**Hand-over after the visit to the deli and canteen group**

They fill trays by hand in small kitchens and close them with snap-on lids, which leak. They want a bench-top, hand-operated tray sealing machine that welds film from a roll to the tray's rim and trims it to the outline in the same stroke. No vacuum, no gas.

- **Volume and price:** 1,500 a year, mid-priced.
- **Tray:** polypropylene, 187 x 137 mm over the flange, corner radius 19, flange 9 wide, 55 deep. A filled tray must go in level.
- **Film:** PET/PP, 220 mm wide, rolls up to 180 mm diameter on a 76 mm core, about 4 kg.
- **Seal, from the film supplier:** 150 to 180 °C and 0.2 to 0.4 MPa on the seam, held 3 to 5 s.
- **Trim:** no film more than 4 mm past the flange. No blade standing out when the machine is open.
- **Handling:** one hand, under 90 N. It stays open, and stays shut, without being held. Someone will lean on the handle with 200 N.
- **Room:** 800 mm front to back, 400 mm wide without the mains lead, under a shelf 550 mm above the bench, in every position and with a full roll. At most 13 kg without film, since it is lifted off for cleaning.
- **Supply:** 220 to 230 V, 50 Hz, at most 750 W, IEC 60320 C14 inlet, earthed, to IEC 60335-1. Ready within ten minutes.
- **Duty:** 200 trays a day, 300,000 over its life, in damp kitchens, wiped daily with mild detergent.

We build catering equipment. We have sheet-metal work, welding, machining, turning, finishing, assembly and electrical test. Our regular suppliers do castings, plastic and rubber mouldings, stampings, springs, heat treatment, plating, and electrical and standard parts.

## Design

**What the seam demands**

1. **Press with 555 N.** A seam 3.5 mm wide round this flange covers 2,080 mm², so 0.2 to 0.4 MPa means 416 to 832 N. 555 N gives 0.27 MPa. Pinning the film round the tray adds 130 N, 685 N in all.

**Getting a full tray in and 685 N on it**

2. **A hinged head.** A head on columns would have to rise over 70 mm: the tray's 55 plus the film clamp's overhang. It fits under the shelf, but needs columns and guides held parallel. One hinge rod is simpler. The price is that the tools land at a slight angle, so they must float.
3. **It opens 28.5°.** The clamp's face then stands 72 mm above the flange's seat at the tray's rear edge. A level tray passes with 16 mm to spare; 25° would leave 4 mm.
4. **A cam lever.** A plain handle would need 685 N x 238 mm / 90 N = 1.8 m. Instead, two hook plates pivot near the head's nose, 345 mm from the hinge. Their curved tracks run under ball bearings on the frame and draw the head down the last 11 mm or so. The track ends 4° past centre, which locks it.
5. **Friction holds the lever up.** A return spring would have to resist the push that lowers the head, about 18 N (estimate) x 145 mm = 2.6 N m at most. The lock holds with only 473 N x 1.74 mm = 0.8 N m, so that spring could undo it. Disc springs press each hook between phenolic washers: 4 faces x 585 N x 0.25 x 7.25 mm = 4.2 N m.
6. **A modest gas strut.** 160 N x 97.4 mm = 15.6 N m, against an estimated 13.0 for the open head. Any surplus must be pushed down through the lever's friction, so I keep it small.

**Clamp, weld, cut, in that order**

7. **Two sprung plates and a fixed knife.** The clamp frame lands first and yields 17 mm. The hot plate yields 6.6 mm, which sets the force. Both hang on hexagon posts in loose slots, so they can rock. The hot plate's slots point to its middle, so it can grow.
8. **A toothed knife in a groove.** A punch and die needs clearances of hundredths, and the head floats 0.4 mm each way. The 0.8 mm knife enters a groove 4 mm wide. Its tooth roots pass the film by 3 mm and its tips by 4.5, so the whole edge still cuts when the joints' play is taken up.
9. **Spring stress near a third of the wire's strength.** All eight work on every tray. Shut, the clamp springs (1.3 mm wire) see about 585 MPa and the plate springs (2.3 mm) about 525.

**Film, heat and frame**

10. **The roll lies on two turning tubes.** No spindle has to be threaded, and the roll's weight brakes it. The web runs under the hinge and the rear cross rod, then up over the mould.
11. **A 600 W tubular heater in a 12 mm aluminium plate.** 0.7 kg x 0.9 kJ/kg K x 160 K / 600 W is about 3 minutes before losses. A 50 to 200 °C thermostat senses the plate, and a hand-reset cut-out opens at 240 °C. All wiring stays in the head, so no lead crosses the hinge.
12. **Two folded side frames in 2 mm 304.** They carry hinge, mould and bearings, so the pressing load closes within them and not through the bench.

**How each family is made at 1,500 a year**

Dies for the sheet pieces would not pay, and the tray tooling changes with each tray size.

- Frames, rails, cover, control box, carrier (304): laser-cut, folded, brushed. Inside radii equal the thickness. The cover's nose is welded, and carries a hot-surface sign engraved by laser. The heater lid and phial clamp are flat laser-cut 304.
- Mould, clamp frame, sealing plate (6061-T6): milled, with round corners. The mould is left bare, the hot plate PTFE-coated.
- Hooks and cheeks (6061-T6): cut from plate. Hooks are milled and black anodised; cheeks are drilled and reamed.
- Rods (303), grip and strut spacer (6061-T6), sleeves and hinge bushes (brass), stop bushes (420, bought tempered to yield at 600 MPa): turned from bar. Roll tubes (304): sawn from tube, ends bored.
- Knife (420): two toothed strips, formed, hardened to 52 HRC and ground.
- Gasket and film pad: die-cut silicone sheet. Springs: coiled 304 wire.
- Bought: strut, bearings, disc springs, posts, feet, heater, thermostat, cut-out, lamp, switched and fused inlet, fasteners.

**Putting it together**

1. Join the frames with three cross rods. Add bearings, rails, feet and roll tubes.
2. Screw the mould on 1 mm washers, which set its height. Press in gasket and film pad.
3. Build the hot plate, film clamp, control box and hood separately. In the hood, press the stop bushes into the cheeks from inside, and make up each pivot's thrust shim until its two disc springs stand 2.52 mm high together.
4. Fix the knife to the carrier and hang both plates on it.
5. Set the control box behind the carrier, lay in the thermostat whole, and wire up while all is open.
6. Lower the hood and screw it on. Draw the inlet's leads out through its opening, push them on and fit the inlet.
7. Slide the fourth rod through the head's bushes, lower the head between the frames and screw the rod in. Fit the strut, then test earth, insulation and temperature.

**Verdict on the brief**

- Tray goes in level: met, 16 mm spare.
- Film: met for 220 mm and a 180 mm roll, which clears the hinge rod by 38 mm. The web has 1 mm a side between the top flanges, so wider film will not pass there.
- Temperature: range met, 50 to 200 °C for the 150 to 180 needed; evenness to be tested.
- Pressure: not shown yet. By calculation it is 0.27 MPa, within 0.2 to 0.4. I expect about 0.23 once frame and carrier have flexed; the springs' tolerance and their loss when hot have still to be taken off; to be tested.
- Hold for 3 to 5 s: the cam locks, so the head stays shut, but the operator counts the seconds; there is no timer. Whether the buyer wants one is to be asked.
- Trim: met, 2 mm past the flange, 2.9 with tray and head play, of the 4 allowed. The knife's halves leave a 0.2 mm gap at each of their two joints, where the film has to tear; to be tested.
- Blade: met, 12.5 mm behind the clamp's face when open.
- Under 90 N: not shown. I reckon with 60 N, 71 while cutting, and 87 while cutting at the highest friction. With the grip 124 mm from the pivot the worst would be 94 N, so it sits at 145 mm, and the disc springs press 17% harder than that arm would need, so that the lever in 5 still holds against the push. At most 45 N is washer friction (4.2 N m / 145 mm = 29, plus 16), which is the same for both arms; the rest is less on the longer one: 45 + 49 x 124 / 145 = 87 N. The 3 N to spare rest on estimates, so the push is to be measured; if it is over 90 N, the arms must grow, and the stop screws with them.
- Stays open: to be tested. By the estimate in 6 the strut has 1.2 times the torque that the head needs.
- 200 N lean: met. 200 x 145 / 26.5 / 2 = 547 N each, x 19.5 mm / 21.2 mm³ = 500 MPa in a 12.9 screw. If one stop takes it all, its screw sees 1,010 MPa, still below the 1,080 at which 12.9 yields.
- Room: met, about 740 mm deep of 800, 326 wide of 400, 490 high of 550 with the grip up.
- Mass: met, 11 kg of 13.
- Power: met, 600 W at 220 V, 656 W at 230 V, of 750. The inlet is a C14, and earths control box and hot plate.
- Ready in ten minutes, IEC 60335-1, 200 trays a day, 300,000 trays: to be tested.
- Damp and daily wiping: to be tested. The sheet work is stainless, but the mould, clamp frame, cheeks and strut spacer are bare aluminium, which suits mild detergent only, and the strut and stop screws are coated steel.
- Mid price: not costed; to be worked out before release.

**What I accept, and what stays open**

- At a friction of 0.15 the lever holds only 2.5 N m, just under the 2.6 of the worst push. This is open: the lifted lever needs a detent, which isn't in the model yet, or washers proven above 0.154.
- The disc springs are stiff: 0.1 mm of wear in a pivot's washers takes about 65 N off their 585. Wear over 300,000 trays has to be measured, and re-shimming planned to suit.
- If one stop takes the whole lean, 1,094 N, its screw is within 7% of yielding. A plain seat in the cheek, 6 mm wide and 8 deep, would see about 424 MPa, and 6061-T6 yields from about 240. So each screw stands in a steel bush, 12 mm wide and 10 long, which brings the cheek down to about 143 MPa.
- The hot plate can be reached when open. Only the hot-surface sign on the cover's nose, which faces the operator, warns of it. That is not settled: IEC 60335-1 must be checked on it, and a guard added if it asks for one.
- Another tray size needs at least its own mould, clamp, plate and knife.

design.py (build123d, millimetres) builds the pieces and their assembly, and ends with product, the parts list, where each made piece names the folder of its shop programs. Its other words: bodies: what moves as one, the first standing still; joins: how the copies of a body hold; joints: a tree, each at 0 in the pose drawn; after: joints that move first; holds_by: the pair that keeps a setting, or hand, or load; stops: copies that meet at the end of a range; loops: pins that close a linkage; followers: pushed along until they touch; springs: their two ends; cables: drawn only; order: each copy with the way it comes from, and how far; show: about six seconds of the product at work; yearly: how many are made in a year; spec: the ratings, loads, sizes and flows of such a product. Part 1 of 2:

FILE: design.py
from math import acos, atan, cos, degrees, radians, sin, sqrt, tan

from build123d import *


SIDES = (-1, 1)  # near, far
LOW, FLIP = (Align.CENTER, Align.CENTER, Align.MIN), Rot(180, 0, 0)
CLEAR = {3: 3.4, 4: 4.5, 5: 5.5, 6: 6.6, 8: 9}  # clearance holes
PITCH = {3: 0.5, 4: 0.7, 5: 0.8, 6: 1, 8: 1.25}
TAP_DRILL = {3: 2.5, 4: 3.3, 5: 4.2, 6: 5, 8: 6.8}
CLINCH = {3: 4.2, 4: 5.4, 6: 8.7}  # holes for self-clinching nuts
SINK = {4: 9.2, 5: 11.4}  # countersinks for ISO 10642
T, COVER_T = 2, 1.5  # sheet; the inside radius of a bend is one thickness
BEND = 2 * T  # outside radius

# Base: x from the upright's heel, z from the bench. Upright and nose lean 45 degrees.
FRAME_Y, BASE, DECK, FLANGE = 135, 15, 119, 24
UPRIGHT_W, UPRIGHT_TOP, NOSE_X = 60, 156, 389
FLANGE_END, NOSE_BEND = 375, 34  # the nose's bend starts at this height, so that its punch clears the foot's flange
WINDOW = (47, 89.5)
NOSE_ENDS, NOSE_W, NOSE_NOTCH = (24, 112), (125, 9), 8
HINGE, ROLLER, ROD_Z = (-85, 141), (260, 98), 31.5
TIE_RODS = [(-24, 51), (344.5, ROD_Z)]
RAIL_SCREW, RAIL_HOLE, UPRIGHT_HOLE = (46, ROD_Z), (11, ROD_Z), (-80, 121)
RAIL_X, RAIL_TOP = (-275, 76), 41
SPINDLES = [(-257.5, ROD_Z), (-176, ROD_Z)]
FEET_X, FOOT_Y, FOOT_SEAT = (-238, 10, 359), 122, 4.2
ROD_D, ROD_L, ROD_THREAD = 10, 2 * (FRAME_Y - T), (14, 18)  # thread: tapped and drilled depth
SPINDLE_L = ROD_L - 2 * T
TUBE_D, TUBE_WALL, TUBE_L = 14, 1.5, SPINDLE_L - 3
TUBE_SEAT = (12, 11)  # H7 bore and depth for a flanged bush 10 x 12 x 10
ROLL_D, ROLL_L, CORE_D, CORE_BORE = 168, 220, 94, 76
WEB_SLOPE, WEB_L = 32, 150
ROLLER_D, ROLLER_W, SHIM = 16, 5, 1  # ball bearing 625

# The tool fits one tray, 187 x 137 with a flange 9 wide. Each pair is two offsets from the tray's rim.
TRAY_X, TRAY, TRAY_R, TRAY_DEPTH, TRAY_T = 153, (137, 187), 19, 55, 0.6
TRAY_TAPER, TRAY_RIBS, RIB_PITCH, RIB_L = 17, (14, 22), 5, 44
OPENING, GASKET, SEAM, GROOVE, FILM_PAD = -8.5, (-6.5, -1.5), (-5, -1.5), (0.5, 4.5), (7, 12)
GASKET_T, GASKET_SEAT, GASKET_GRIP, GROOVE_DEPTH = 3, 2, 0.2, 5
MOULD, MOULD_T, MOULD_R, MOULD_SCREWS = (172, 248), 15, 12, (124, 234)
MOULD_TOP = DECK + SHIM + MOULD_T  # the washers under the mould set the knife's depth and the sealing force
RIM_Z = MOULD_TOP + GASKET_T - GASKET_SEAT

# Head: u forward and v upward from the hinge axis, with the head shut.
OPEN = 28.5
HEAD_Y, HEAD_BOTTOM, HEAD_TOP, HEAD_REAR, HEAD_TIP = 127, -11, 55, 38, 407
INSIDE_Y = HEAD_Y - COVER_T
TOOL_U = TRAY_X - HINGE[0]
BOX_U, BOX_TOP, EAR_REAR, EAR_SLOPE = (40, 133), 51.5, -12, (10, 31)
BOX_SCREWS = [(53, -4.5), (113, -4.5)]  # M4, tapped in the box after bending
CARRIER_SCREWS = [(154, 37), (TOOL_U, 37)]
VENTS, VENT_D = [(TOOL_U - 46, 38), (TOOL_U + 46, 38)], 8
INLET, INLET_CUT, INLET_SCREWS = (74, 23.5), (47.5, 27.5), 40  # IEC 60320 C14 module
DIAL_U, DIAL_SCREWS, DIAL_TURN, LAMP_Y, LAMP_HOLE = 72, 28, 270, -64, 10.2
TICKS, TICK_R, TICK_L = 16, 25.5, 3  # 50 to 200 C in steps of 10
GROMMET_V, GROMMET_HOLE, SLIT, EARTH = 41, 12, 2.5, (-85, 24)  # the capillary is laid in through the slit
HINGE_BORE, HINGE_SEAT, END_PLAY = 10.1, 13, 0.4
CHEEK_T, CHEEK_U, CHEEK_V, CHEEK_SLOPES = 10, (146, 386), (-4, 28, 48), (338, 392)  # the slopes as u + v
CARRIER_Y = INSIDE_Y - CHEEK_T
CARRIER_L, CARRIER_V, CARRIER_SIDE, CARRIER_LIP, CARRIER_NOTCH = 196, 26, 20, 26, 21
POST_AF, POST_SLOT, POST_THREAD = 8, (12, 8.6), 12  # the guide posts' flats slide in slots, so that they cannot turn
POCKET, CLAMP_POCKET, PLATEN_POCKET = 5, 16, 18.5  # depth and diameters of the pockets in which posts and springs stand
CLAMP, CLAMP_T, CLAMP_R, CLAMP_POSTS, CLAMP_POST_L = (162, 224), 20, 14, (136, 206), 35
CLAMP_GAP = 6
CLAMP_V = CARRIER_V + T - CLAMP_POST_L + POCKET - CLAMP_T
PLATEN_T, RECESS, PLATEN_POSTS, PLATEN_POST_L, SEAT_T, MICA_T = 12, 1.5, (100, 150), 30, 2, 1
PLATEN_V = CARRIER_V + T - PLATEN_POST_L - SEAT_T + POCKET - PLATEN_T
HEATER, HEATER_R, HEATER_D, HEATER_ENDS, HEATER_RISE = (96, 156), 38, 6, 12, 13
BULB_X, BULB_END, BULB_L, BULB_EXIT = 16, 67, 125, -68
BULB_D, CAPILLARY_W, PINCH = 4, 2.5, 0.1  # heater and phial stand proud by PINCH, so that their lids press them
BULB_SLOTS = {BULB_D: (BULB_END - BULB_L, BULB_END), CAPILLARY_W: (BULB_EXIT, BULB_END - BULB_L)}  # width: from, to
BULB_CLAMP, BULB_SCREWS = (26, 66), [(BULB_X + s * 8, 0) for s in SIDES]
COIL_R, COIL_TURNS, COIL_PITCH = 23, 4, 2.5  # the capillary's spare length, which takes up the plate's stroke
CUTOUT, CUTOUT_SCREWS, PLATEN_EARTH = (-19, 21), 24, (-14, -21)
CUTOUT_HOLES = [(CUTOUT[0] + s * CUTOUT_SCREWS / 2, CUTOUT[1]) for s in SIDES]
RESET, RESET_HOLE = (TOOL_U + CUTOUT[0], CUTOUT[1]), 8  # in the cover's top, over the cut-out's button
LID_SCREWS, WIRE_WAY, BULB_WAY = (68, 96), (-58, 30, 70), (12, 144)  # the way for the wires: from, to, width
M3_DEPTH, M4_DEPTH = (6, 7.5), (7.4, 8.6)  # tapped and drilled
KNIFE_T, KNIFE_GAP, KNIFE_PASS, KNIFE_JOINT = 0.8, 2, 3.5, 0.2
KNIFE_H = CARRIER_V + HINGE[1] - MOULD_TOP + KNIFE_PASS
TEETH, TOOTH_H, TOOTH_LAND, BEVEL = 79, 1.5, 0.1, 55  # ground at the bevel's slope, so sharp to their roots
TAB_W, TAB_R, TAB_OUT, TAB_HOLE, TAB_Y = 16, 1.5, 14, 8.5, 30
CLAMP_SPRING = {"wire": 1.3, "outer": 15, "active_coils": 6, "free_length": 36, "fitted_length": CLAMP_POST_L - T}
PLATEN_SPRING = {"wire": 2.3, "outer": 17, "active_coils": 4.5, "free_length": 28.5, "fitted_length": PLATEN_POST_L - T - MICA_T}

# Lever: about its pivot, x along the arm. It hangs DROOP below the head's line.
PIVOT, DROOP = (ROLLER[0] - HINGE[0], 13), 12
HOOK_Y, HOOK_T, RELIEF, SLANT = 137.5, 15, 9, 50  # the relief is milled from the inner face
ARM, ARM_X, NOTCH, TAIL, HOOK_DEPTH, HEEL_X = 13, (-30, 176), -17, -115, 70, (-56, 14)
HOOK_WINDOW = (-18, 16, -41)  # its upper corners, its sill
GRIP_X, GRIP_D, GRIP_L, GRIP_THREAD = 145, 25, 2 * (HOOK_Y + RELIEF), (20, 26)  # thread: tapped and drilled depth
PIVOT_D, PIVOT_PLAY, PIVOT_HOLE, STOP_X, STOP_D = 12, 0.1, 8.2, -26.5, 6
STOP_L, STOP_SEAT, STOP_NECK, STOP_BUSH = 40, 8, 5.2, 12  # the stop screw's plain shoulder stands in a steel bush, pressed into the cheek
CAM_THROW, OVER_CENTRE, CAM_NOSE, LEAD_IN, GUIDE, LUG = 45, 4, -54, 10, (-16, -24), -45
LIFT, PIN = 66, (PIVOT[0] + 33, PIVOT[1] - 9)  # the raised lever meets this pin, with the cam's mouth over the roller
PIN_L, PIN_HOLE = 30, STOP_D - 0.03  # pressed into the cheek
# At each pivot two disc springs, 1.6 high when free, press the hook between friction washers with 585 N: the lever holds 4.2 N m
DISC_T, DISC_FITTED, FRICTION_T = 0.9, 1.26, 1
DISC_Y = HOOK_Y - FRICTION_T - SHIM - 2 * DISC_FITTED
LOCK_R = PIVOT[1] + HINGE[1] - ROLLER[1]  # pivot to roller when shut
CAM_R = LOCK_R + CAM_THROW + ROLLER_D / 2
CAM_CENTRE = Vector(0, CAM_THROW).rotate(Axis.Z, DROOP - OVER_CENTRE)
HOOK_SIDE = Vector(STOP_X, ARM + STOP_D / 2).rotate(Axis.Z, -DROOP)
STOP = (PIVOT[0] + HOOK_SIDE.X, PIVOT[1] + HOOK_SIDE.Y)

# Gas strut 8/18 on the far side. Its full length is the open head's stop.
STRUT, STRUT_L, STRUT_BODY, STRUT_STROKE, STRUT_END, BALL_RISE = (92, 40), 240, 138, 60, 20, 11  # its ends
STRUT_WASHER, STUD_L = 1.6, (12.5, 18)  # the threads of the lower and the upper ball stud
STRUT_Y = FRAME_Y + STRUT_WASHER
HEAD = Location((HINGE[0], 0, HINGE[1]), (0, -OPEN, 0))
STRUT_TOP = (HEAD * Pos(STRUT[0], STRUT_Y, STRUT[1])).position
STRUT_FOOT = Vector(STRUT_TOP.X + sqrt(STRUT_L**2 - (STRUT_TOP.Z - ROD_Z) ** 2), STRUT_Y, ROD_Z)


def corners(size):
    return [(i * size[0] / 2, j * size[1] / 2) for i in SIDES for j in SIDES]


def lean(x, z):
    """The point at height z on the 45 degree line that leaves the frame's underside at x."""
    return (x - (z - BASE), z)


def slant(x, z, to):
    """The point at height `to` on the hook plate's slanted line through x, z."""
    return (x + (to - z) / tan(radians(SLANT)), to)


def rim(gap):
    """Sizes of the tray's outline, moved outward by gap."""
    return TRAY[0] + 2 * gap, TRAY[1] + 2 * gap, TRAY_R + gap


def near(sketch, *points):
    return [sketch.vertices().sort_by_distance((*p, 0))[0] for p in points]


def bend(a, b, start, t=T, angle=90, r=None):
    """A sheet's bend about the axis from a to b, right-handed from the side `start`."""
    a, way = Vector(a), Vector(b) - Vector(a)
    with BuildPart() as piece:
        with BuildSketch(Plane(a, x_dir=way, z_dir=way.cross(Vector(start)))):
            with Locations((0, r or t)):
                Rectangle(way.length, t, align=Align.MIN)
        revolve(axis=Axis(a, way), revolution_arc=angle)
    return piece.part


def turned(*profile):
    """A round piece from its half section, (radius, z)."""
    with BuildPart() as piece:
        with BuildSketch(Plane.XZ):
            Polygon(*profile, align=None)
        revolve(axis=Axis.Z)
    return piece.part


def ring(bore, outside, height):
    return turned((bore / 2, 0), (outside / 2, 0), (outside / 2, height), (bore / 2, height))


def tapped(d, thread, drilled):
    """A blind tapped hole, down from z = 0, with the drill's point."""
    r = TAP_DRILL[d] / 2
    return turned((0, 0), (0, -drilled - 0.6 * r), (r, -drilled), (r, -thread), (d / 2, -thread), (d / 2, 0))


def foot_flange(x0, x1, z, width, mitre=3):
    """The bend and flange under an upright web whose outer face is y = 0."""
    with BuildPart() as piece:
        add(bend((x0, BEND, z + BEND), (x1, BEND, z + BEND), (0, -1, 0)))
        with BuildSketch(Plane.XY.offset(z)):
            Polygon((x0, BEND), (x1, BEND), (x1, width - mitre), (x1 - mitre, width), (x0, width), align=None)
        extrude(amount=T)
    return piece.part


def pan(x0, x1, half_width, z, ends):
    """A floor across the head with its four bends, and its rear and front walls up to the heights `ends`."""
    a, b, y, h = x0 + BEND, x1 - BEND, half_width - BEND, z + BEND
    w = y - 1
    with BuildPart() as piece:
        with Locations((a, -y, z)):
            Box(b - a, 2 * y, T, align=Align.MIN)
        for start, end in [((a, y), (b, y)), ((b, w), (b, -w)), ((b, -y), (a, -y)), ((a, -w), (a, w))]:
            add(bend((*start, h), (*end, h), (0, 0, -1)))
        for x, top in zip((x0, x1 - T), ends):
            with Locations((x, -w, h)):
                Box(T, 2 * w, top - h, align=Align.MIN)
    return piece.part


def make_near_frame():
    low, high, nose = BASE + BEND, DECK - BEND, NOSE_X - BEND * sqrt(2)
    up = Vector(-1, 0, 1).normalized()
    stations = [(z - NOSE_ENDS[0]) * sqrt(2) for z in (NOSE_BEND, *WINDOW, NOSE_ENDS[1])]
    root = Vector(lean(nose, NOSE_ENDS[0])[0], BEND, NOSE_ENDS[0])
    deck = (lean(UPRIGHT_W, high)[0] + T, lean(nose, high)[0] - T)
    with BuildPart() as frame:
        with BuildSketch(Plane.XZ) as web:
            tips = lean(0, UPRIGHT_TOP), lean(UPRIGHT_W, UPRIGHT_TOP)
            window = [lean(UPRIGHT_W, z) for z in WINDOW]
            Polygon(lean(0, low), lean(nose, low), lean(nose, WINDOW[0]), *window, lean(nose, WINDOW[1]),
                    lean(nose, high), lean(UPRIGHT_W, high), tips[1], tips[0], align=None)
            fillet(near(web, *tips, window[0]), 8)
            fillet(near(web, window[1]), 2)
            with Locations(HINGE, ROLLER, *TIE_RODS, RAIL_SCREW, RAIL_HOLE, UPRIGHT_HOLE):
                Circle(CLEAR[5] / 2, mode=Mode.SUBTRACT)
        extrude(amount=-T)
        add(foot_flange(lean(0, low)[0] + T, FLANGE_END, BASE, FLANGE))
        add(bend((deck[1], BEND, high), (deck[0], BEND, high), (0, -1, 0)))
        with Locations((deck[0], BEND, DECK - T)):
            Box(deck[1] - deck[0], FLANGE - BEND, T, align=Align.MIN)
        for a, b in (stations[:2], stations[2:]):  # the nose flange hangs on the ends of both rails
            add(bend(root + up * a, root + up * b, (0, -1, 0)))
        with BuildSketch(Plane(root - Vector(0, BEND, 0), x_dir=up, z_dir=(-1, 0, -1)).offset(-T)) as wing:
            _, s1, s2, s3 = stations
            Polygon((0, BEND), (s1, BEND), (s1 + NOSE_NOTCH, NOSE_NOTCH), (s2 - NOSE_NOTCH, NOSE_NOTCH), (s2, BEND),
                    (s3, BEND), (s3, NOSE_W[1]), (0, NOSE_W[0]), align=None)
            fillet(near(wing, (0, NOSE_W[0])), 5)
        extrude(amount=-T)
        with Locations(*[(x, FRAME_Y - FOOT_Y, BASE + T) for x in FEET_X[1:]]):
            Hole(CLEAR[5] / 2, T)
        with Locations(*[(TRAY_X + s * MOULD_SCREWS[0] / 2, FRAME_Y - MOULD_SCREWS[1] / 2, DECK) for s in SIDES]):
            Hole(CLEAR[4] / 2, T)
    return frame.part


def make_far_frame():
    with BuildPart() as frame:
        add(make_near_frame().mirror(Plane.XZ))
        with Locations(Plane((STRUT_FOOT.X, 0, ROD_Z), z_dir=(0, 1, 0))):
            Hole(CLEAR[6] / 2, T)
    return frame.part


def make_near_rail():
    low = BASE + T + BEND
    with BuildPart() as rail:
        with BuildSketch(Plane.XZ) as web:
            tops = [lean(x + T, RAIL_TOP) for x in RAIL_X]
            Polygon(*[lean(x + T, low) for x in RAIL_X], tops[1], tops[0], align=None)
            fillet(near(web, *tops), 3)
            with Locations(*SPINDLES, RAIL_SCREW, RAIL_HOLE):
                Circle(CLEAR[5] / 2, mode=Mode.SUBTRACT)
        extrude(amount=-T)
        add(foot_flange(RAIL_X[0] - T, RAIL_X[1] - BEND - T, BASE + T, FLANGE - T))
        with Locations(*[(x, FRAME_Y - T - FOOT_Y, BASE + 2 * T) for x in FEET_X[:2]]):
            Hole(CLEAR[5] / 2, T)
    return rail.part


def make_far_rail():
    return make_near_rail().mirror(Plane.XZ)


def tapped_bar(d, length, thread, depths):
    with BuildPart() as bar:
        Cylinder(d / 2, length)
        chamfer(bar.edges().filter_by(GeomType.CIRCLE), 0.5)
        with Locations(Plane.XY.offset(length / 2), Plane.YX.offset(length / 2)):
            add(tapped(thread, *depths), mode=Mode.SUBTRACT)
    return bar.part


def make_cross_rod():
    return tapped_bar(ROD_D, ROD_L, 5, ROD_THREAD)


def make_roll_spindle():
    return tapped_bar(ROD_D, SPINDLE_L, 5, ROD_THREAD)


def make_grip():
    return tapped_bar(GRIP_D, GRIP_L, 8, GRIP_THREAD)


def make_roll_tube():
    with BuildPart() as tube:
        Cylinder(TUBE_D / 2, TUBE_L)
        with Locations(Plane.XY.offset(TUBE_L / 2), Plane.YX.offset(TUBE_L / 2)):
            CounterBoreHole(TUBE_D / 2 - TUBE_WALL, TUBE_SEAT[0] / 2, TUBE_SEAT[1])
    return tube.part


def make_mould():
    with BuildPart() as mould:
        with BuildSketch():
            RectangleRounded(*MOULD, MOULD_R)
            RectangleRounded(*rim(OPENING), mode=Mode.SUBTRACT)
        extrude(amount=-MOULD_T)
        for (inner, outer), depth in ((GASKET, GASKET_SEAT), (FILM_PAD, GASKET_SEAT), (GROOVE, GROOVE_DEPTH)):
            with BuildSketch():
                RectangleRounded(*rim(outer))
                RectangleRounded(*rim(inner), mode=Mode.SUBTRACT)
            extrude(amount=-depth, mode=Mode.SUBTRACT)
        with Locations(*corners(MOULD_SCREWS)):
            CounterSinkHole(CLEAR[4] / 2, SINK[4] / 2, counter_sink_angle=90)
    return mould.part


def silicone_ring(inner, outer):
    with BuildPart() as piece:
        with BuildSketch():
            RectangleRounded(*rim(outer + GASKET_GRIP))
            RectangleRounded(*rim(inner - GASKET_GRIP), mode=Mode.SUBTRACT)
        extrude(amount=GASKET_T)
    return piece.part


def make_gasket():
    return silicone_ring(*GASKET)


def make_film_pad():
    """The clamp frame pins the film on it, outside the knife."""
    return silicone_ring(*FILM_PAD)


def hot_sign():
    """The hot-surface sign: heat rising from a plate, in a triangle with its tip toward -x."""
    wave = [(-6, 1), (-2, -1), (2, 1), (6, -1)]
    with BuildSketch() as sign:
        for r, mode in ((15, Mode.ADD), (12.5, Mode.SUBTRACT)):
            Polygon((-2 * r, 0), (r, -sqrt(3) * r), (r, sqrt(3) * r), align=None, mode=mode)
        with Locations((9, 0)):
            Rectangle(2, 24)
        with Locations((0, -7), (0, 0), (0, 7)):
            Polygon(*[(x, y - 1) for x, y in wave], *[(x, y + 1) for x, y in wave[::-1]], align=None)
    return sign.sketch


def make_cover():
    b = 2 * COVER_T
    y, z = HEAD_Y - b, HEAD_TOP - b
    brow = HEAD_TIP - (HEAD_TOP - HEAD_BOTTOM) - b * tan(radians(22.5))  # where the nose's bend starts
    slope = Plane((brow, 0, z), x_dir=(1, 0, -1), z_dir=(1, 0, 1)).offset(COVER_T)
    with BuildPart() as cover:
        with Locations((HEAD_REAR, -y, HEAD_TOP - COVER_T)):
            Box(brow - HEAD_REAR, 2 * y, COVER_T, align=Align.MIN)
        add(bend((brow, y, z), (HEAD_REAR, y, z), (0, 0, 1), COVER_T))
        add(bend((HEAD_REAR, -y, z), (brow, -y, z), (0, 0, 1), COVER_T))
        add(bend((brow, 1 - y, z), (brow, y - 1, z), (0, 0, 1), COVER_T, 45))
        with BuildSketch(slope):  # the nose is welded to both walls; its seams stand open here
            w, length = INSIDE_Y - 0.4, (z - HEAD_BOTTOM) * sqrt(2) + COVER_T
            Polygon((0, 1 - y), (b, -w), (length, -w), (length, w), (b, w), (0, y - 1), align=None)
        extrude(amount=COVER_T)
        with BuildSketch(slope.offset(COVER_T)):
            with Locations((length / 2, 0)):
                add(hot_sign())
        extrude(amount=-0.3, mode=Mode.SUBTRACT)
        for side in SIDES:
            with BuildSketch(Plane.XZ.offset(-side * (HEAD_Y - COVER_T / 2))) as wall:
                Polygon((HEAD_REAR, HEAD_BOTTOM), (HEAD_TIP, HEAD_BOTTOM), (HEAD_TIP - z + HEAD_BOTTOM, z), (HEAD_REAR, z), align=None)
                fillet(near(wall, (HEAD_TIP, HEAD_BOTTOM), (HEAD_REAR, HEAD_BOTTOM)), 1)
                for points, d in ((BOX_SCREWS + CARRIER_SCREWS, CLEAR[4]), (VENTS, VENT_D), ([STOP, PIN], CLEAR[STOP_D]), ([PIVOT], PIVOT_HOLE)):
                    with Locations(*points):
                        Circle(d / 2, mode=Mode.SUBTRACT)
                add(wall_holes(side, CLEAR[3], CLEAR[6]), mode=Mode.SUBTRACT)
            extrude(amount=COVER_T / 2, both=True)
        with Locations((*RESET, HEAD_TOP)):
            Hole(RESET_HOLE / 2, COVER_T)
    return cover.part


def wall_holes(side, inlet_screw, strut_stud):
    """What differs between the head's walls: the inlet is near, the strut's stud far."""
    with BuildSketch() as holes:
        if side < 0:
            with Locations(INLET):
                RectangleRounded(*INLET_CUT, 1)
                with GridLocations(0, INLET_SCREWS, 1, 2):
                    Circle(inlet_screw / 2)
        else:
            with Locations(STRUT):
                Circle(strut_stud / 2)
    return holes.sketch


def dial_ticks():
    return [Location((DIAL_U, 0), DIAL_TURN * i / (TICKS - 1)) * Pos(TICK_R) for i in range(TICKS)]


def grommet_hole(x, z):
    """For a wall across the head whose rear face is at x: the hole, and its slit to the top edge."""
    with BuildPart() as hole:
        with BuildSketch(Plane((x, 0, z), x_dir=(0, 1, 0), z_dir=(1, 0, 0))):
            Circle(GROMMET_HOLE / 2)
            Rectangle(SLIT, 2 * GROMMET_HOLE, align=(Align.CENTER, Align.MIN))
        extrude(amount=T)
    return hole.part

def make_control_box():
    """The head's rear: its side walls run on as the hinge's ears."""
    root, ear = HEAD_BOTTOM + BEND, HEAD_BOTTOM + 1
    with BuildPart() as box:
        add(pan(*BOX_U, INSIDE_Y, HEAD_BOTTOM, (HEAD_TOP - T, HEAD_TOP - T)))
        for side in SIDES:
            with BuildSketch(Plane.XZ.offset(-side * (INSIDE_Y - T / 2))) as wall:
                tips = (EAR_REAR, ear), (EAR_REAR, EAR_SLOPE[0]), (EAR_SLOPE[1], BOX_TOP), (BOX_U[1], BOX_TOP)
                Polygon((HEAD_REAR, ear), (BOX_U[0], root), (BOX_U[1], root), *tips[::-1], align=None)
                fillet(near(wall, *tips), 5)
                Circle(HINGE_SEAT / 2, mode=Mode.SUBTRACT)
                with Locations(*BOX_SCREWS):
                    Circle(4 / 2, mode=Mode.SUBTRACT)
                add(wall_holes(side, CLINCH[3], CLINCH[6]), mode=Mode.SUBTRACT)
            extrude(amount=T / 2, both=True)
        with Locations((DIAL_U, 0, HEAD_BOTTOM + T)):
            Hole(5, T)
            with GridLocations(0, DIAL_SCREWS, 1, 2):
                Hole(CLEAR[4] / 2, T)
            with Locations((0, LAMP_Y)):
                Hole(LAMP_HOLE / 2, T)
        with BuildSketch(Plane.XY.offset(HEAD_BOTTOM)):
            with Locations(*dial_ticks()):
                Rectangle(TICK_L, 0.2)
        extrude(amount=0.3, mode=Mode.SUBTRACT)
        add(grommet_hole(BOX_U[1] - T, GROMMET_V), mode=Mode.SUBTRACT)
        with Locations(Plane((BOX_U[0], *EARTH), z_dir=(-1, 0, 0))):
            Hole(CLEAR[4] / 2, T)
    return box.part

def knife_screws(side):
    x, y, _ = (size / 2 + TAB_HOLE for size in rim(KNIFE_GAP))
    return [(x, side * TAB_Y), (0, side * y), (-x, side * TAB_Y)]


def make_carrier():
    half = CARRIER_L / 2
    with BuildPart() as carrier:
        add(pan(-half, half, CARRIER_Y, 0, (CARRIER_LIP, CARRIER_SIDE)))
        for side in SIDES:
            with BuildSketch(Plane.XZ.offset(-side * (CARRIER_Y - T / 2))):
                with Locations((BEND - half, BEND)):
                    Rectangle(CARRIER_L - 2 * BEND, CARRIER_SIDE - BEND, align=Align.MIN)
                for points, d in ((CARRIER_SCREWS, CLINCH[4]), (VENTS, VENT_D)):
                    with Locations(*[(u - TOOL_U, v - CARRIER_V) for u, v in points]):
                        Circle(d / 2, mode=Mode.SUBTRACT)
            extrude(amount=T / 2, both=True)
        with BuildSketch():
            with Locations(*corners(CLAMP_POSTS), *platen_posts()):
                SlotOverall(*POST_SLOT)  # loose, so that both plates can rock
            with Locations(*knife_screws(-1), *knife_screws(1)):
                Circle(CLINCH[4] / 2)
            add(wire_way())
        extrude(amount=T, mode=Mode.SUBTRACT)
        with Locations(*[(half - CARRIER_NOTCH / 2, s * CARRIER_Y) for s in SIDES]):  # room for the stop screws' nuts
            Box(CARRIER_NOTCH, 2 * (BEND + 1), CARRIER_SIDE, align=LOW, mode=Mode.SUBTRACT)
        add(grommet_hole(-half, GROMMET_V - CARRIER_V), mode=Mode.SUBTRACT)
    return carrier.part


def platen_posts():
    """Their flats and slots point to the middle, so that the hot plate is free to grow."""
    return [Location(p, Vector(1, 0).get_signed_angle(Vector(p), Vector(0, 0, 1))) for p in corners(PLATEN_POSTS)]


def make_near_cheek():
    """It lines the cover's wall, and takes the lever's pivot and stops to the carrier. Its inner face is z = 0."""
    (rear, tip), (foot, low, high), (back, front) = CHEEK_U, CHEEK_V, CHEEK_SLOPES
    with BuildPart() as cheek:
        with BuildSketch() as outline:
            Polygon((rear, low), (back - low, low), (back - foot, foot), (tip, foot), (tip, front - tip), (front - high, high), (rear, high), align=None)
            fillet(outline.vertices(), 5)
            for points, d in ((CARRIER_SCREWS, CLEAR[4]), (VENTS, VENT_D), ([PIN], PIN_HOLE), ([STOP], STOP_BUSH), ([PIVOT], PIVOT_HOLE)):
                with Locations(*points):
                    Circle(d / 2, mode=Mode.SUBTRACT)
        extrude(amount=CHEEK_T)
    return cheek.part


def make_far_cheek():
    return make_near_cheek().mirror(Plane.XY)


def make_stop_bush():
    """It fills the cheek's thickness, from the inner face at z = 0 to the cover's wall."""
    r, floor = STOP_BUSH / 2 + 0.015, CHEEK_T - STOP_SEAT
    return turned((STOP_NECK / 2, 0), (r, 0), (r, CHEEK_T), (STOP_D / 2, CHEEK_T), (STOP_D / 2, floor), (STOP_NECK / 2, floor))


def wire_way():
    """Through carrier and lid: the leads pass it, and the phial is laid in through it."""
    x0, x1, width = WIRE_WAY
    with BuildSketch() as way:
        with Locations(((x0 + x1) / 2, 0)):
            RectangleRounded(x1 - x0, width, 4)
        with Locations((BULB_X, 0)):
            RectangleRounded(*BULB_WAY, 4)
    return way.sketch


def make_clamp_frame():
    with BuildPart() as frame:
        with BuildSketch():
            RectangleRounded(*CLAMP, CLAMP_R)
            RectangleRounded(*rim(CLAMP_GAP), mode=Mode.SUBTRACT)
        extrude(amount=-CLAMP_T)
        with Locations(*[Pos(*p, -CLAMP_T) * FLIP for p in corners(CLAMP_POSTS)]):  # it comes off from below, and then the knife
            CounterSinkHole(CLEAR[5] / 2, SINK[5] / 2, counter_sink_angle=90)
        with Locations(*corners(CLAMP_POSTS)):
            Hole(CLAMP_POCKET / 2, POCKET)
    return frame.part


def heater_path():
    with BuildSketch() as loop:
        RectangleRounded(*HEATER, HEATER_R)
    return loop.sketch.wire()


def make_sealing_plate():
    with BuildPart() as plate:
        with BuildSketch():
            RectangleRounded(*rim(SEAM[1]))
        extrude(amount=-PLATEN_T)
        with BuildSketch(Plane.XY.offset(-PLATEN_T)):
            RectangleRounded(*rim(SEAM[0]))
        extrude(amount=RECESS, mode=Mode.SUBTRACT)
        with Locations(*[Pos(*p, RECESS - PLATEN_T) * FLIP for p in corners(PLATEN_POSTS)]):
            CounterSinkHole(CLEAR[5] / 2, SINK[5] / 2, counter_sink_angle=90)
        with Locations(*corners(PLATEN_POSTS)):
            Hole(PLATEN_POCKET / 2, POCKET)
        with BuildSketch(Plane.XZ):  # the heater's round-bottomed groove
            with Locations((HEATER[0] / 2, PINCH)):
                SlotOverall(2 * HEATER_D, HEATER_D, rotation=90)
        sweep(path=heater_path(), mode=Mode.SUBTRACT)
        with BuildSketch():
            for width, (start, end) in BULB_SLOTS.items():
                with Locations((BULB_X, (start + end) / 2)):
                    SlotCenterToCenter(end - start, width, rotation=90)
        extrude(amount=PINCH - BULB_D, mode=Mode.SUBTRACT)
        with Locations(*corners(LID_SCREWS), *BULB_SCREWS, PLATEN_EARTH):
            add(tapped(4, *M4_DEPTH), mode=Mode.SUBTRACT)
        with Locations(*CUTOUT_HOLES):
            add(tapped(3, *M3_DEPTH), mode=Mode.SUBTRACT)
    return plate.part


def make_heater_lid():
    with BuildPart() as lid:
        with BuildSketch():
            RectangleRounded(HEATER[0] + 10, HEATER[1] + 10, HEATER_R + 5)
            add(wire_way(), mode=Mode.SUBTRACT)
            with Locations(*corners(LID_SCREWS)):
                Circle(CLEAR[4] / 2, mode=Mode.SUBTRACT)
        extrude(amount=T)
    return lid.part


def make_phial_clamp():
    with BuildPart() as clamp:
        with BuildSketch():
            with Locations((BULB_X, 0)):
                RectangleRounded(*BULB_CLAMP, 4)
            with Locations(*BULB_SCREWS):
                Circle(CLEAR[4] / 2, mode=Mode.SUBTRACT)
        extrude(amount=T)
    return clamp.part


def knife_line(gap):
    """One half of the line round the tray, from +x to -x."""
    x, y, r = rim(gap)
    with BuildLine() as line:
        FilletPolyline((x / 2, KNIFE_JOINT / 2), (x / 2, y / 2), (-x / 2, y / 2), (-x / 2, KNIFE_JOINT / 2), radius=r)
    return line.wire()


def make_knife():
    """Half of the contour knife, teeth up, on three tabs."""
    middle, b = knife_line(KNIFE_GAP + KNIFE_T / 2), TAB_R + KNIFE_T
    gullet = middle.length / TEETH - TOOTH_LAND
    with BuildPart() as knife:
        with BuildSketch(Plane.XZ.offset(-KNIFE_JOINT / 2)):
            x = TRAY[0] / 2 + KNIFE_GAP
            Polygon((x, b), (x + KNIFE_T, b), (x + KNIFE_T, KNIFE_H - KNIFE_T * tan(radians(BEVEL))), (x, KNIFE_H), align=None)
        sweep(path=middle)
        with BuildPart(mode=Mode.PRIVATE) as notch:  # between two teeth: x along the strip, y inward, the root at the origin
            with BuildSketch(Plane.XZ):
                Polygon((0, 0), (gullet, 2 * TOOTH_H), (-gullet, 2 * TOOTH_H), align=None)
            extrude(amount=4 * KNIFE_T, dir=Vector(0, 1).rotate(Axis.X, BEVEL), both=True)
        root = KNIFE_H - TOOTH_H - KNIFE_T / 2 * tan(radians(BEVEL))
        with Locations(*[Plane(middle @ (i / TEETH) + (0, 0, root), x_dir=middle % (i / TEETH), z_dir=(0, 0, 1)) for i in range(TEETH + 1)]):
            add(notch.part, mode=Mode.SUBTRACT)
        with BuildPart(mode=Mode.PRIVATE) as tab:  # about its screw, pointing to +x
            root = b - TAB_HOLE
            add(bend((root, -TAB_W / 2, b), (root, TAB_W / 2, b), (0, 0, -1), KNIFE_T, r=TAB_R))
            with Locations((root, -TAB_W / 2)):
                Box(TAB_OUT - b, TAB_W, KNIFE_T, align=Align.MIN)
            Hole(CLEAR[4] / 2)
        with Locations(*[Location(p, 90 * i) for i, p in enumerate(knife_screws(1))]):
            add(tab.part)
    return knife.part


def hook_pads():
    """What stays at full thickness on the hook plate's inner face: the hub with its rib and the lug that meets the pin, and the cam."""
    nose = Vector(CAM_NOSE, CAM_CENTRE.Y - sqrt(CAM_R**2 - (CAM_NOSE - CAM_CENTRE.X) ** 2))
    pin = (Vector(PIN) - Vector(PIVOT)).rotate(Axis.Z, DROOP - LIFT)
    side = pin.normalized().rotate(Axis.Z, degrees(acos((ARM + STOP_D / 2) / pin.length)))
    with BuildSketch() as guide:
        Polygon((TAIL - 10, GUIDE[1]), GUIDE, *[((ARM - side.Y * y) / side.X, y) for y in (LUG, 2 * ARM)], (TAIL - 10, 2 * ARM), align=None)
        fillet(guide.vertices().sort_by(Axis.Y)[0], 2)
    with BuildSketch() as cam:
        back = nose + Vector(0, -40).rotate(Axis.Z, DROOP - LIFT + LEAD_IN)
        Polygon(back, (-CAM_NOSE, back.Y), (-CAM_NOSE, nose.Y + 10), nose + (0, 10), nose, align=None)
        with Locations(CAM_CENTRE):
            Circle(CAM_R, mode=Mode.SUBTRACT)
        fillet(near(cam, (nose.X, nose.Y)), 4)
    return guide.sketch, cam.sketch


def make_far_hook():
    """Seen from the near side, with the inner face on z = 0."""
    with BuildPart() as hook:
        with BuildSketch() as outline:
            tip, tail = (ARM_X[1], ARM), (TAIL, NOTCH)
            Polygon((HEEL_X[0], -HOOK_DEPTH), (HEEL_X[1], -HOOK_DEPTH), slant(HEEL_X[1], -HOOK_DEPTH, -ARM), slant(*tip, -ARM), tip,
                    (ARM_X[0], ARM), slant(ARM_X[0], ARM, NOTCH), tail, align=None)
            fillet([v for v in outline.vertices() if v not in near(outline, tip, tail)], 2)
            fillet(near(outline, tip, tail), 3)
            with BuildSketch(mode=Mode.SUBTRACT) as window:
                x0, x1, sill = HOOK_WINDOW
                Polygon(slant(x0, NOTCH, sill), slant(x1, NOTCH, sill), (x1, NOTCH), (x0, NOTCH), align=None)
                fillet(window.vertices(), 2)
        extrude(amount=-HOOK_T)
        with BuildSketch():
            Rectangle(3 * ARM_X[1], 3 * HOOK_DEPTH)
            add(hook_pads(), mode=Mode.SUBTRACT)
        extrude(amount=-RELIEF, mode=Mode.SUBTRACT)
        Hole(PIVOT_D / 2)
        with Locations((GRIP_X, 0)):
            Hole(CLEAR[8] / 2)
    return hook.part


def make_near_hook():
    return make_far_hook().mirror(Plane.XY)


def bush_profile(bore, collar, collar_l, spigot, spigot_l):
    """Half section of a collared bush: the collar stands on z = 0."""
    r, top = bore / 2, collar_l + spigot_l
    return [(r, 0), (collar / 2, 0), (collar / 2, collar_l), (spigot / 2, collar_l), (spigot / 2, top - 0.3), (spigot / 2 - 0.3, top), (r, top)]


PIVOT_END = HOOK_Y + HOOK_T + FRICTION_T
PIVOT_SLEEVE = (PIVOT_HOLE, 20, DISC_Y - HEAD_Y, PIVOT_D - PIVOT_PLAY, PIVOT_END - DISC_Y)
HINGE_BUSH = (HINGE_BORE, 16, FRAME_Y - T - INSIDE_Y - END_PLAY, HINGE_SEAT + 0.06, 7)  # its collar is caught between ear and frame


def make_pivot_sleeve():
    return turned(*bush_profile(*PIVOT_SLEEVE))


def make_hinge_bush():
    return turned(*bush_profile(*HINGE_BUSH))


STRUT_SPACER = (CLEAR[6], 20, STRUT_Y - HEAD_Y)


def make_strut_spacer():
    return ring(*STRUT_SPACER)


def coil(spring):
    return ring(spring["outer"] - 2 * spring["wire"], spring["outer"], spring["fitted_length"])


def make_clamp_spring():
    return coil(CLAMP_SPRING)


def make_platen_spring():
    return coil(PLATEN_SPRING)


# Bought parts
def screw(d, length, head, key):
    """head: its half section from the shank outward and back to the top; key: the socket across flats."""
    with BuildPart() as piece:
        add(turned((0, -length), (0.4 * d, -length), (d / 2, 0.1 * d - length), *head, (0, head[-1][1])))
        with BuildSketch(Plane.XY.offset(head[-1][1])):
            RegularPolygon(key / 2, 6, major_radius=False)
        extrude(amount=-0.3 * d, mode=Mode.SUBTRACT)
    return piece.part


def button_screw(d, length, key):  # ISO 7380
    with BuildPart() as piece:
        with BuildSketch(Plane.XZ):
            with BuildLine():
                Polyline((0.38 * d, 0.55 * d), (0, 0.55 * d), (0, -length), (d / 2, -length), (d / 2, 0), (0.95 * d, 0), (0.95 * d, 0.08 * d))
                RadiusArc((0.38 * d, 0.55 * d), (0.95 * d, 0.08 * d), d)
            make_face()
        revolve(axis=Axis.Z)
        with BuildSketch(Plane.XY.offset(0.55 * d)):
            RegularPolygon(key / 2, 6, major_radius=False)
        extrude(amount=-0.33 * d, mode=Mode.SUBTRACT)
    return piece.part


def cap_screw(d, length, head, height, key):
    return screw(d, length, [(d / 2, 0), (head / 2, 0), (head / 2, 0.85 * height), (0.44 * head, height)], key)


def sunk_screw(d, length, key):  # ISO 10642
    return screw(d, length, [(d / 2, -0.62 * d), (1.12 * d, 0)], key)


def shoulder_screw(length):  # ISO 7379, 6 on M5
    return screw(5, 9.5, [(2.5, -2.4), (1.93, -2.4), (1.93, 0), (3, 0), (3, length), (5, length), (5, length + 4.5)], 3)


def nut(d, flats, height, collar=0):
    with BuildPart() as piece:
        with BuildSketch():
            RegularPolygon(flats / 2, 6, major_radius=False)
        extrude(amount=height)
        Cylinder(0.46 * flats, height + collar, align=LOW)
        Hole(d / 2)
    return piece.part


def post(length):
    """A hexagon standoff, M5 at both ends."""
    with BuildPart() as piece:
        with BuildSketch():
            RegularPolygon(POST_AF / 2, 6, major_radius=False)
        extrude(amount=length)
        with Locations(FLIP, Pos(0, 0, length)):
            Hole(2.5, POST_THREAD)
    return piece.part


def make_disc_spring():  # DIN 2093 B 25, as fitted
    return turned((6.1, 0), (12.5, DISC_FITTED - DISC_T), (12.5, DISC_FITTED), (6.1, DISC_T))


def clinch_nut(d, body, height):
    return turned((d / 2, -0.9), (CLINCH[d] / 2, -0.9), (CLINCH[d] / 2, 0), (body / 2, 0), (body / 2, height), (d / 2, height))


def make_foot():
    with BuildPart() as foot:
        add(turned((2.65, 0), (2.65, -FOOT_SEAT), (5.5, -FOOT_SEAT), (5.5, -BASE), (12.5, -BASE), (15, 0)))
        fillet(foot.edges().group_by(Axis.Z)[0].sort_by(SortBy.RADIUS)[-1], 1.5)
    return foot.part


def make_ball_stud(length):
    with BuildPart() as stud:
        with BuildSketch():
            RegularPolygon(4, 6, major_radius=False)
        extrude(amount=3.5)
        add(turned((0, -length), (3, -length), (3, 0), (2.7, 0), (2.7, BALL_RISE), (0, BALL_RISE)))
        with Locations((0, 0, BALL_RISE)):
            Sphere(5)
    return stud.part


def strut_half(*profile):
    """A ball socket at the origin, and the tube or rod that runs from it along +x."""
    with BuildPart() as half:
        with Locations((0, 0, BALL_RISE - 3)):
            Cylinder(8, 10, align=LOW)
        fillet(half.edges().group_by(Axis.Z)[-1], 1.5)
        with Locations(Plane((0, 0, BALL_RISE), z_dir=(1, 0, 0))):
            add(turned((0, 6), (5, 6), (5, STRUT_END), *profile))
        with Locations((0, 0, BALL_RISE)):
            Sphere(5.1, mode=Mode.SUBTRACT)
    return half.part


def make_strut_tube():
    end = STRUT_END + STRUT_BODY
    floor = end - 20 - STRUT_STROKE
    return strut_half((7, STRUT_END), (9, STRUT_END + 2), (9, end - 14), (8.4, end - 13), (9, end - 12), (9, end - 1), (8, end),
                      (4.1, end), (4.1, end - 15), (7.5, end - 15), (7.5, floor), (0, floor))


def make_strut_rod():
    piston = STRUT_L - STRUT_END - STRUT_BODY + 15  # it meets the rod's guide at full extension
    return strut_half((4, STRUT_END), (4, piston), (7.4, piston), (7.4, piston + 5), (0, piston + 5))


INLET_PINS = {"live": (-15.5, 7), "neutral": (-15.5, -7), "earth": (-11.5, 0)}
SWITCH_X, SWITCH_TABS, TAB_TIP = 14, [(14 + x, y) for x, y in corners((7, 8))], -32


def make_inlet():
    with BuildPart() as inlet:
        with BuildSketch() as flange:
            Polygon((-28.5, -15.5), (0, -26), (28.5, -15.5), (28.5, 15.5), (0, 26), (-28.5, 15.5), align=None)
            fillet(flange.vertices(), 4)
        extrude(amount=3)
        with BuildSketch():
            RectangleRounded(INLET_CUT[0] - 0.4, INLET_CUT[1] - 0.4, 2)
        extrude(amount=-24)
        with BuildSketch(Plane.XY.offset(3)):
            Polygon((-21.8, -12.3), (-10.2, -12.3), (-5.2, -7.3), (-5.2, 7.3), (-10.2, 12.3), (-21.8, 12.3), align=None)
        extrude(amount=-16.5, mode=Mode.SUBTRACT)
        with BuildSketch(Plane.XY.offset(3)):  # the fuse drawer
            Rectangle(8, 24)
            Rectangle(7, 23, mode=Mode.SUBTRACT)
        extrude(amount=-1.5, mode=Mode.SUBTRACT)
        with Locations((SWITCH_X, 0, 3)):
            Box(13, 19.2, 18, mode=Mode.SUBTRACT)
        with Locations(*[(*p, TAB_TIP) for p in [*INLET_PINS.values(), *SWITCH_TABS]]):
            Box(4.8, 0.8, 8, align=LOW)
        with Locations(*[(0, s * INLET_SCREWS / 2, 3) for s in SIDES]):
            CounterSinkHole(CLEAR[3] / 2, 3.4, counter_sink_angle=90)
    return inlet.part


def make_inlet_pin():
    with BuildPart() as pin:
        Box(4, 2, 15, align=LOW)
    return pin.part


def make_rocker():
    with BuildPart() as rocker:
        with BuildSketch(Plane.YZ):
            Polygon((-8.2, -3), (8.2, -3), (8.8, 3.2), (0, 1.8), (-8.8, 3.2), align=None)
        extrude(amount=6.3, both=True)
    return rocker.part


def make_thermostat():
    with BuildPart() as body:
        with BuildSketch():
            RectangleRounded(36, 44, 3)
        extrude(amount=-30)
        with Locations((25, -10, -21), (25, 10, -21)):
            Box(14, 6.3, 0.8)
        Hole(3.1, 4)
        with GridLocations(0, DIAL_SCREWS, 1, 2):
            Hole(2, 6.5)
    return body.part


def spindle_section():
    with BuildSketch() as section:
        Circle(3)
        with Locations((4.6, 0)):
            Rectangle(6, 6, mode=Mode.SUBTRACT)
    return section.sketch


def make_spindle():
    with BuildPart() as spindle:
        with Locations((0, 0, -4)):
            Cylinder(3, 9, align=LOW)
        extrude(spindle_section(), 23)
    return spindle.part


def make_knob():
    with BuildPart() as knob:
        add(turned((0, 0), (24, 0), (24, 2), (20, 4), (20, 19), (19, 20), (0, 20)))
        with BuildSketch(Plane.XY.offset(4)):
            with PolarLocations(25.5, 10, 18):
                Circle(7.5)
        extrude(amount=16, mode=Mode.SUBTRACT)
        extrude(spindle_section(), 18.5, mode=Mode.SUBTRACT)
        with Locations((14, 0, 20)):
            Box(9, 1.2, 0.8, mode=Mode.SUBTRACT)  # pointer
    return knob.part


def make_lamp():
    return turned((0, -30), (5, -30), (5, 0), (6, 0), (6, 1.2), (5.4, 1.8), (3.25, 1.8), (3.25, -2), (0, -2))

def make_lens():
    with BuildPart() as lens:
        Cylinder(3.25, 5.1, align=LOW)
        fillet(lens.edges().group_by(Axis.Z)[-1], 1.2)
    return lens.part


def make_heater():
    x, y, z = HEATER[0] / 2, HEATER[1] / 2, PINCH - HEATER_D / 2
    with BuildPart() as heater:
        with BuildLine() as path:
            FilletPolyline((-x, -HEATER_ENDS, HEATER_RISE), (-x, -HEATER_ENDS, z), (-x, -y, z), (x, -y, z), (x, y, z), (-x, y, z),
                           (-x, HEATER_ENDS, z), (-x, HEATER_ENDS, HEATER_RISE), radius=[10, *[HEATER_R] * 4, 10])
        with BuildSketch(Plane.XY.offset(HEATER_RISE)):
            with Locations((-x, -HEATER_ENDS)):
                Circle(HEATER_D / 2)
        sweep(path=path.wire())
        with Locations(*[(-x, s * HEATER_ENDS, HEATER_RISE) for s in SIDES]):
            Box(0.8, 4.8, 9, align=LOW)
    return heater.part


def make_cutout():
    with BuildPart() as cutout:
        with BuildSketch():
            SlotOverall(CUTOUT_SCREWS + 8, 8)
            Circle(9.7)
            with GridLocations(CUTOUT_SCREWS, 0, 2, 1):
                Circle(CLEAR[3] / 2, mode=Mode.SUBTRACT)
        extrude(amount=0.9)
        Cylinder(7.5, 13, align=LOW)
        Cylinder(1.5, 17, align=LOW)  # the reset button
        with Locations((0, -6, 13), (0, 6, 13)):
            Box(6.3, 0.8, 9, align=LOW)
    return cutout.part


def make_grommet():
    r = GROMMET_HOLE / 2
    return turned((4, -3), (r, -3), (r + 1, -T / 2), (r, -T / 2), (r, T / 2), (r + 2, T / 2), (r + 2, 3), (4, 3))


def make_reset_plug():
    r = RESET_HOLE / 2
    return turned((0, 1), (2.5, 1), (2.5, -4), (r, -4), (r + 1, -COVER_T), (r, -COVER_T), (r, 0), (r + 2, 0), (r + 2, 1.8), (0, 1.8))


def make_ring_terminal():
    with BuildPart() as terminal:
        with BuildSketch():
            with Locations((3, 0)):
                SlotOverall(14, 8)
            Circle(2.15, mode=Mode.SUBTRACT)
        extrude(amount=0.8)
        with Locations(Plane((7, 0, 2), z_dir=(1, 0, 0))):
            Cylinder(2, 8, align=LOW)
    return terminal.part

def tray_cup(wall, top, bottom):
    x, y, r = rim(OPENING - 0.5 - wall)
    with BuildPart() as cup:
        for z in (top, bottom):
            with BuildSketch(Plane.XY.offset(z)):
                RectangleRounded(*[size + 2 * z * TRAY_TAPER / TRAY_DEPTH for size in (x, y)], r)
        loft()
    return cup.part


def make_tray():
    x, y, _ = rim(OPENING - 0.5)
    tilt = degrees(atan(TRAY_TAPER / TRAY_DEPTH))
    with BuildPart() as tray:
        add(tray_cup(0, 0, -TRAY_DEPTH))
        with BuildSketch():
            RectangleRounded(*rim(0))
        extrude(amount=TRAY_T)
        add(tray_cup(TRAY_T, TRAY_T, TRAY_T - TRAY_DEPTH), mode=Mode.SUBTRACT)
        for turn, width, ribs in zip((0, 90), (y, x), TRAY_RIBS):
            middle = Location((0, -width / 2, 0), (tilt, 0, 0)) * Pos(0, 0, -TRAY_DEPTH / 2)
            with PolarLocations(0, 2, turn), Locations(middle), GridLocations(RIB_PITCH, 0, ribs, 1):
                Box(RIB_PITCH / 2, TRAY_T, RIB_L)
    return tray.part


def wall(point, y, side, out=1):
    """A place on a side wall: z points outward, or inward with out = -1."""
    return Location((point[0], side * y, point[1]), (-90 * side * out, 0, 0))


def walls(points, y, out=1):
    return [wall(p, y, s, out) for p in points for s in SIDES]


def across(point):
    return wall(point, 0, -1)


LEVER = HEAD * Location((PIVOT[0], 0, PIVOT[1]), (0, DROOP, 0))
CARRIER = HEAD * Pos(TOOL_U, 0, CARRIER_V)
PLATEN = HEAD * Pos(TOOL_U, 0, PLATEN_V + PLATEN_T)
CLAMP_TOP = HEAD * Pos(TOOL_U, 0, CLAMP_V + CLAMP_T)
CLAMP_SEAT, PLATEN_SEAT = (top * Pos(0, 0, -POCKET) for top in (CLAMP_TOP, PLATEN))
SOCKET = HEAD * wall(INLET, HEAD_Y, -1)
DIAL = HEAD * Pos(DIAL_U, 0, HEAD_BOTTOM + T) * FLIP
LAMP = DIAL * Pos(0, -LAMP_Y, T)
STUD = HEAD * Location((BOX_U[0] + T, *EARTH), (0, 90, 0))
GROMMETS = [HEAD * Location((u, 0, GROMMET_V), (0, 90, 0)) for u in (BOX_U[1] - T / 2, TOOL_U - CARRIER_L / 2 + T / 2)]
POST_TOPS = [CARRIER * Pos(*p, T) for p in corners(CLAMP_POSTS) + corners(PLATEN_POSTS)]
STRUT_WAY = (STRUT_TOP - STRUT_FOOT).normalized()
ROLL = ((SPINDLES[0][0] + SPINDLES[1][0]) / 2, ROD_Z + sqrt((ROLL_D + TUBE_D) ** 2 - (SPINDLES[1][0] - SPINDLES[0][0]) ** 2) / 2)
FEET = [Pos(x, s * FOOT_Y, BASE) for x in FEET_X for s in SIDES]
MOULD_HOLES = [Pos(TRAY_X + x, y) for x, y in corners(MOULD_SCREWS)]
HOOK_OUT, ROLLER_Y = HOOK_Y + HOOK_T, FRAME_Y + 2 * SHIM
WEB = Location((ROLL[0], 0, ROLL[1]), (0, WEB_SLOPE, 0))

if __name__ == "__main__":
    rod, spindle, tube, foot, knife = make_cross_rod(), make_roll_spindle(), make_roll_tube(), make_foot(), make_knife()
    m4x6, m4x8, m5x12 = button_screw(4, 6, 2.5), button_screw(4, 8, 2.5), button_screw(5, 12, 3)
    shim, washer, m4_nut, m5_nut = ring(5.3, 10, SHIM), ring(8.4, 16, 1.6), nut(4, 7, 3.2), nut(5, 8, 4.7, 1.5)
    tube_bush = turned((5.03, -9), (6, -9), (6, 0), (9, 0), (9, 1), (5.03, 1))
    m4_clinch, lock_washer = clinch_nut(4, 7.9, 2), ring(4.1, 7.6, 0.9)
    wide_washer, friction_washer, disc = ring(5.5, 18, SEAT_T), ring(12.2, 20, FRICTION_T), make_disc_spring()
    assembly = Compound(children=[
        Pos(0, -FRAME_Y) * make_near_frame(),  # Near frame-1
        Pos(0, FRAME_Y) * make_far_frame(),  # Far frame-1
        Pos(0, T - FRAME_Y) * make_near_rail(),  # Near rail-1
        Pos(0, FRAME_Y - T) * make_far_rail(),  # Far rail-1
        *[across(p) * rod for p in (*TIE_RODS, ROLLER, HINGE)],  # Cross rod
        *[p * m5x12 for p in walls([*TIE_RODS, HINGE, RAIL_SCREW], FRAME_Y) + walls(SPINDLES, FRAME_Y - T)],  # Frame screw
        *[p * m5_nut for p in walls([RAIL_SCREW], FRAME_Y - 2 * T, -1)],  # Rail nut
        *[p * foot for p in FEET],  # Foot
        *[p * Pos(0, 0, -FOOT_SEAT) * FLIP * cap_screw(5, 16, 9.5, 3.7, 3) for p in FEET[2:]],  # Foot screw
        *[p * Pos(0, 0, z) * m5_nut for p, z in zip(FEET[2:], (2 * T, 2 * T, T, T))],  # Foot nut
        *[p * Pos(0, 0, -FOOT_SEAT) * FLIP * cap_screw(5, 12, 9.5, 3.7, 3) for p in FEET[:2]],  # Rear foot screw
        *[p * Pos(0, 0, 2 * T) * nut(5, 8, 2.7) for p in FEET[:2]],  # Rear foot nut
        *[p * wide_washer for p in FEET[:2]],  # Foot washer
        *[across(p) * spindle for p in SPINDLES],  # Roll spindle
        *[across(p) * tube for p in SPINDLES],  # Roll tube
        *[p * tube_bush for p in walls(SPINDLES, TUBE_L / 2)],  # Tube bush
        *[p * shim for y in (FRAME_Y, FRAME_Y + SHIM) for p in walls([ROLLER], y)],  # Roller washer
        *[p * ring(5, 8.5, ROLLER_W) for p in walls([ROLLER], ROLLER_Y)],  # Roller hub
        *[p * turned((4.3, 0), (7.7, 0), (8, 0.3), (8, 4.7), (7.7, 5), (5, 5), (5, 4.7), (4.3, 4.7)) for p in walls([ROLLER], ROLLER_Y)],  # Roller
        *[p * button_screw(5, 20, 3) for p in walls([ROLLER], ROLLER_Y + ROLLER_W)],  # Roller screw
        Pos(TRAY_X, 0, MOULD_TOP) * make_mould(),  # Mould-1
        Pos(TRAY_X, 0, RIM_Z - GASKET_T) * make_gasket(),  # Gasket-1
        Pos(TRAY_X, 0, RIM_Z - GASKET_T) * make_film_pad(),  # Film pad-1
        *[p * Pos(0, 0, DECK) * ring(4.3, 12, SHIM) for p in MOULD_HOLES],  # Mould washer
        *[p * Pos(0, 0, MOULD_TOP - 0.12) * sunk_screw(4, 25, 2.5) for p in MOULD_HOLES],  # Mould screw
        *[p * Pos(0, 0, DECK - T) * FLIP * nut(4, 7, 3.2, 1.8) for p in MOULD_HOLES],  # Mould nut
        HEAD * make_cover(),  # Cover-1
        HEAD * make_control_box(),  # Control box-1
        CARRIER * make_carrier(),  # Carrier-1
        HEAD * wall((0, 0), -CARRIER_Y, 1, -1) * make_near_cheek(),  # Near cheek-1
        HEAD * wall((0, 0), CARRIER_Y, 1, -1) * make_far_cheek(),  # Far cheek-1
        HEAD * Pos(*RESET, HEAD_TOP) * make_reset_plug(),  # Reset plug-1
        *[HEAD * p * m4x6 for p in walls(BOX_SCREWS, HEAD_Y)],  # Cover screw
        *[HEAD * p * button_screw(4, 16, 2.5) for p in walls(CARRIER_SCREWS, HEAD_Y)],  # Carrier screw
        *[HEAD * p * m4_clinch for p in walls(CARRIER_SCREWS, CARRIER_Y - T, -1)],  # Carrier nut
        *[HEAD * p * make_hinge_bush() for p in walls([(0, 0)], FRAME_Y - T - END_PLAY, -1)],  # Hinge bush
        *[CARRIER * Rot(180, 0, a) * knife for a in (0, 180)],  # Knife
        *[CARRIER * Pos(*p, -KNIFE_T) * FLIP * m4x6 for s in SIDES for p in knife_screws(s)],  # Knife screw
        *[CARRIER * Pos(*p, T) * m4_clinch for s in SIDES for p in knife_screws(s)],  # Knife nut
        CLAMP_TOP * make_clamp_frame(),  # Clamp frame-1
        *[CLAMP_SEAT * Pos(p) * post(CLAMP_POST_L) for p in corners(CLAMP_POSTS)],  # Clamp post
        *[CLAMP_TOP * Pos(*p, 0.12 - CLAMP_T) * FLIP * sunk_screw(5, 25, 3) for p in corners(CLAMP_POSTS)],  # Clamp screw
        *[CLAMP_SEAT * Pos(p) * make_clamp_spring() for p in corners(CLAMP_POSTS)],  # Clamp spring
        PLATEN * make_sealing_plate(),  # Sealing plate-1
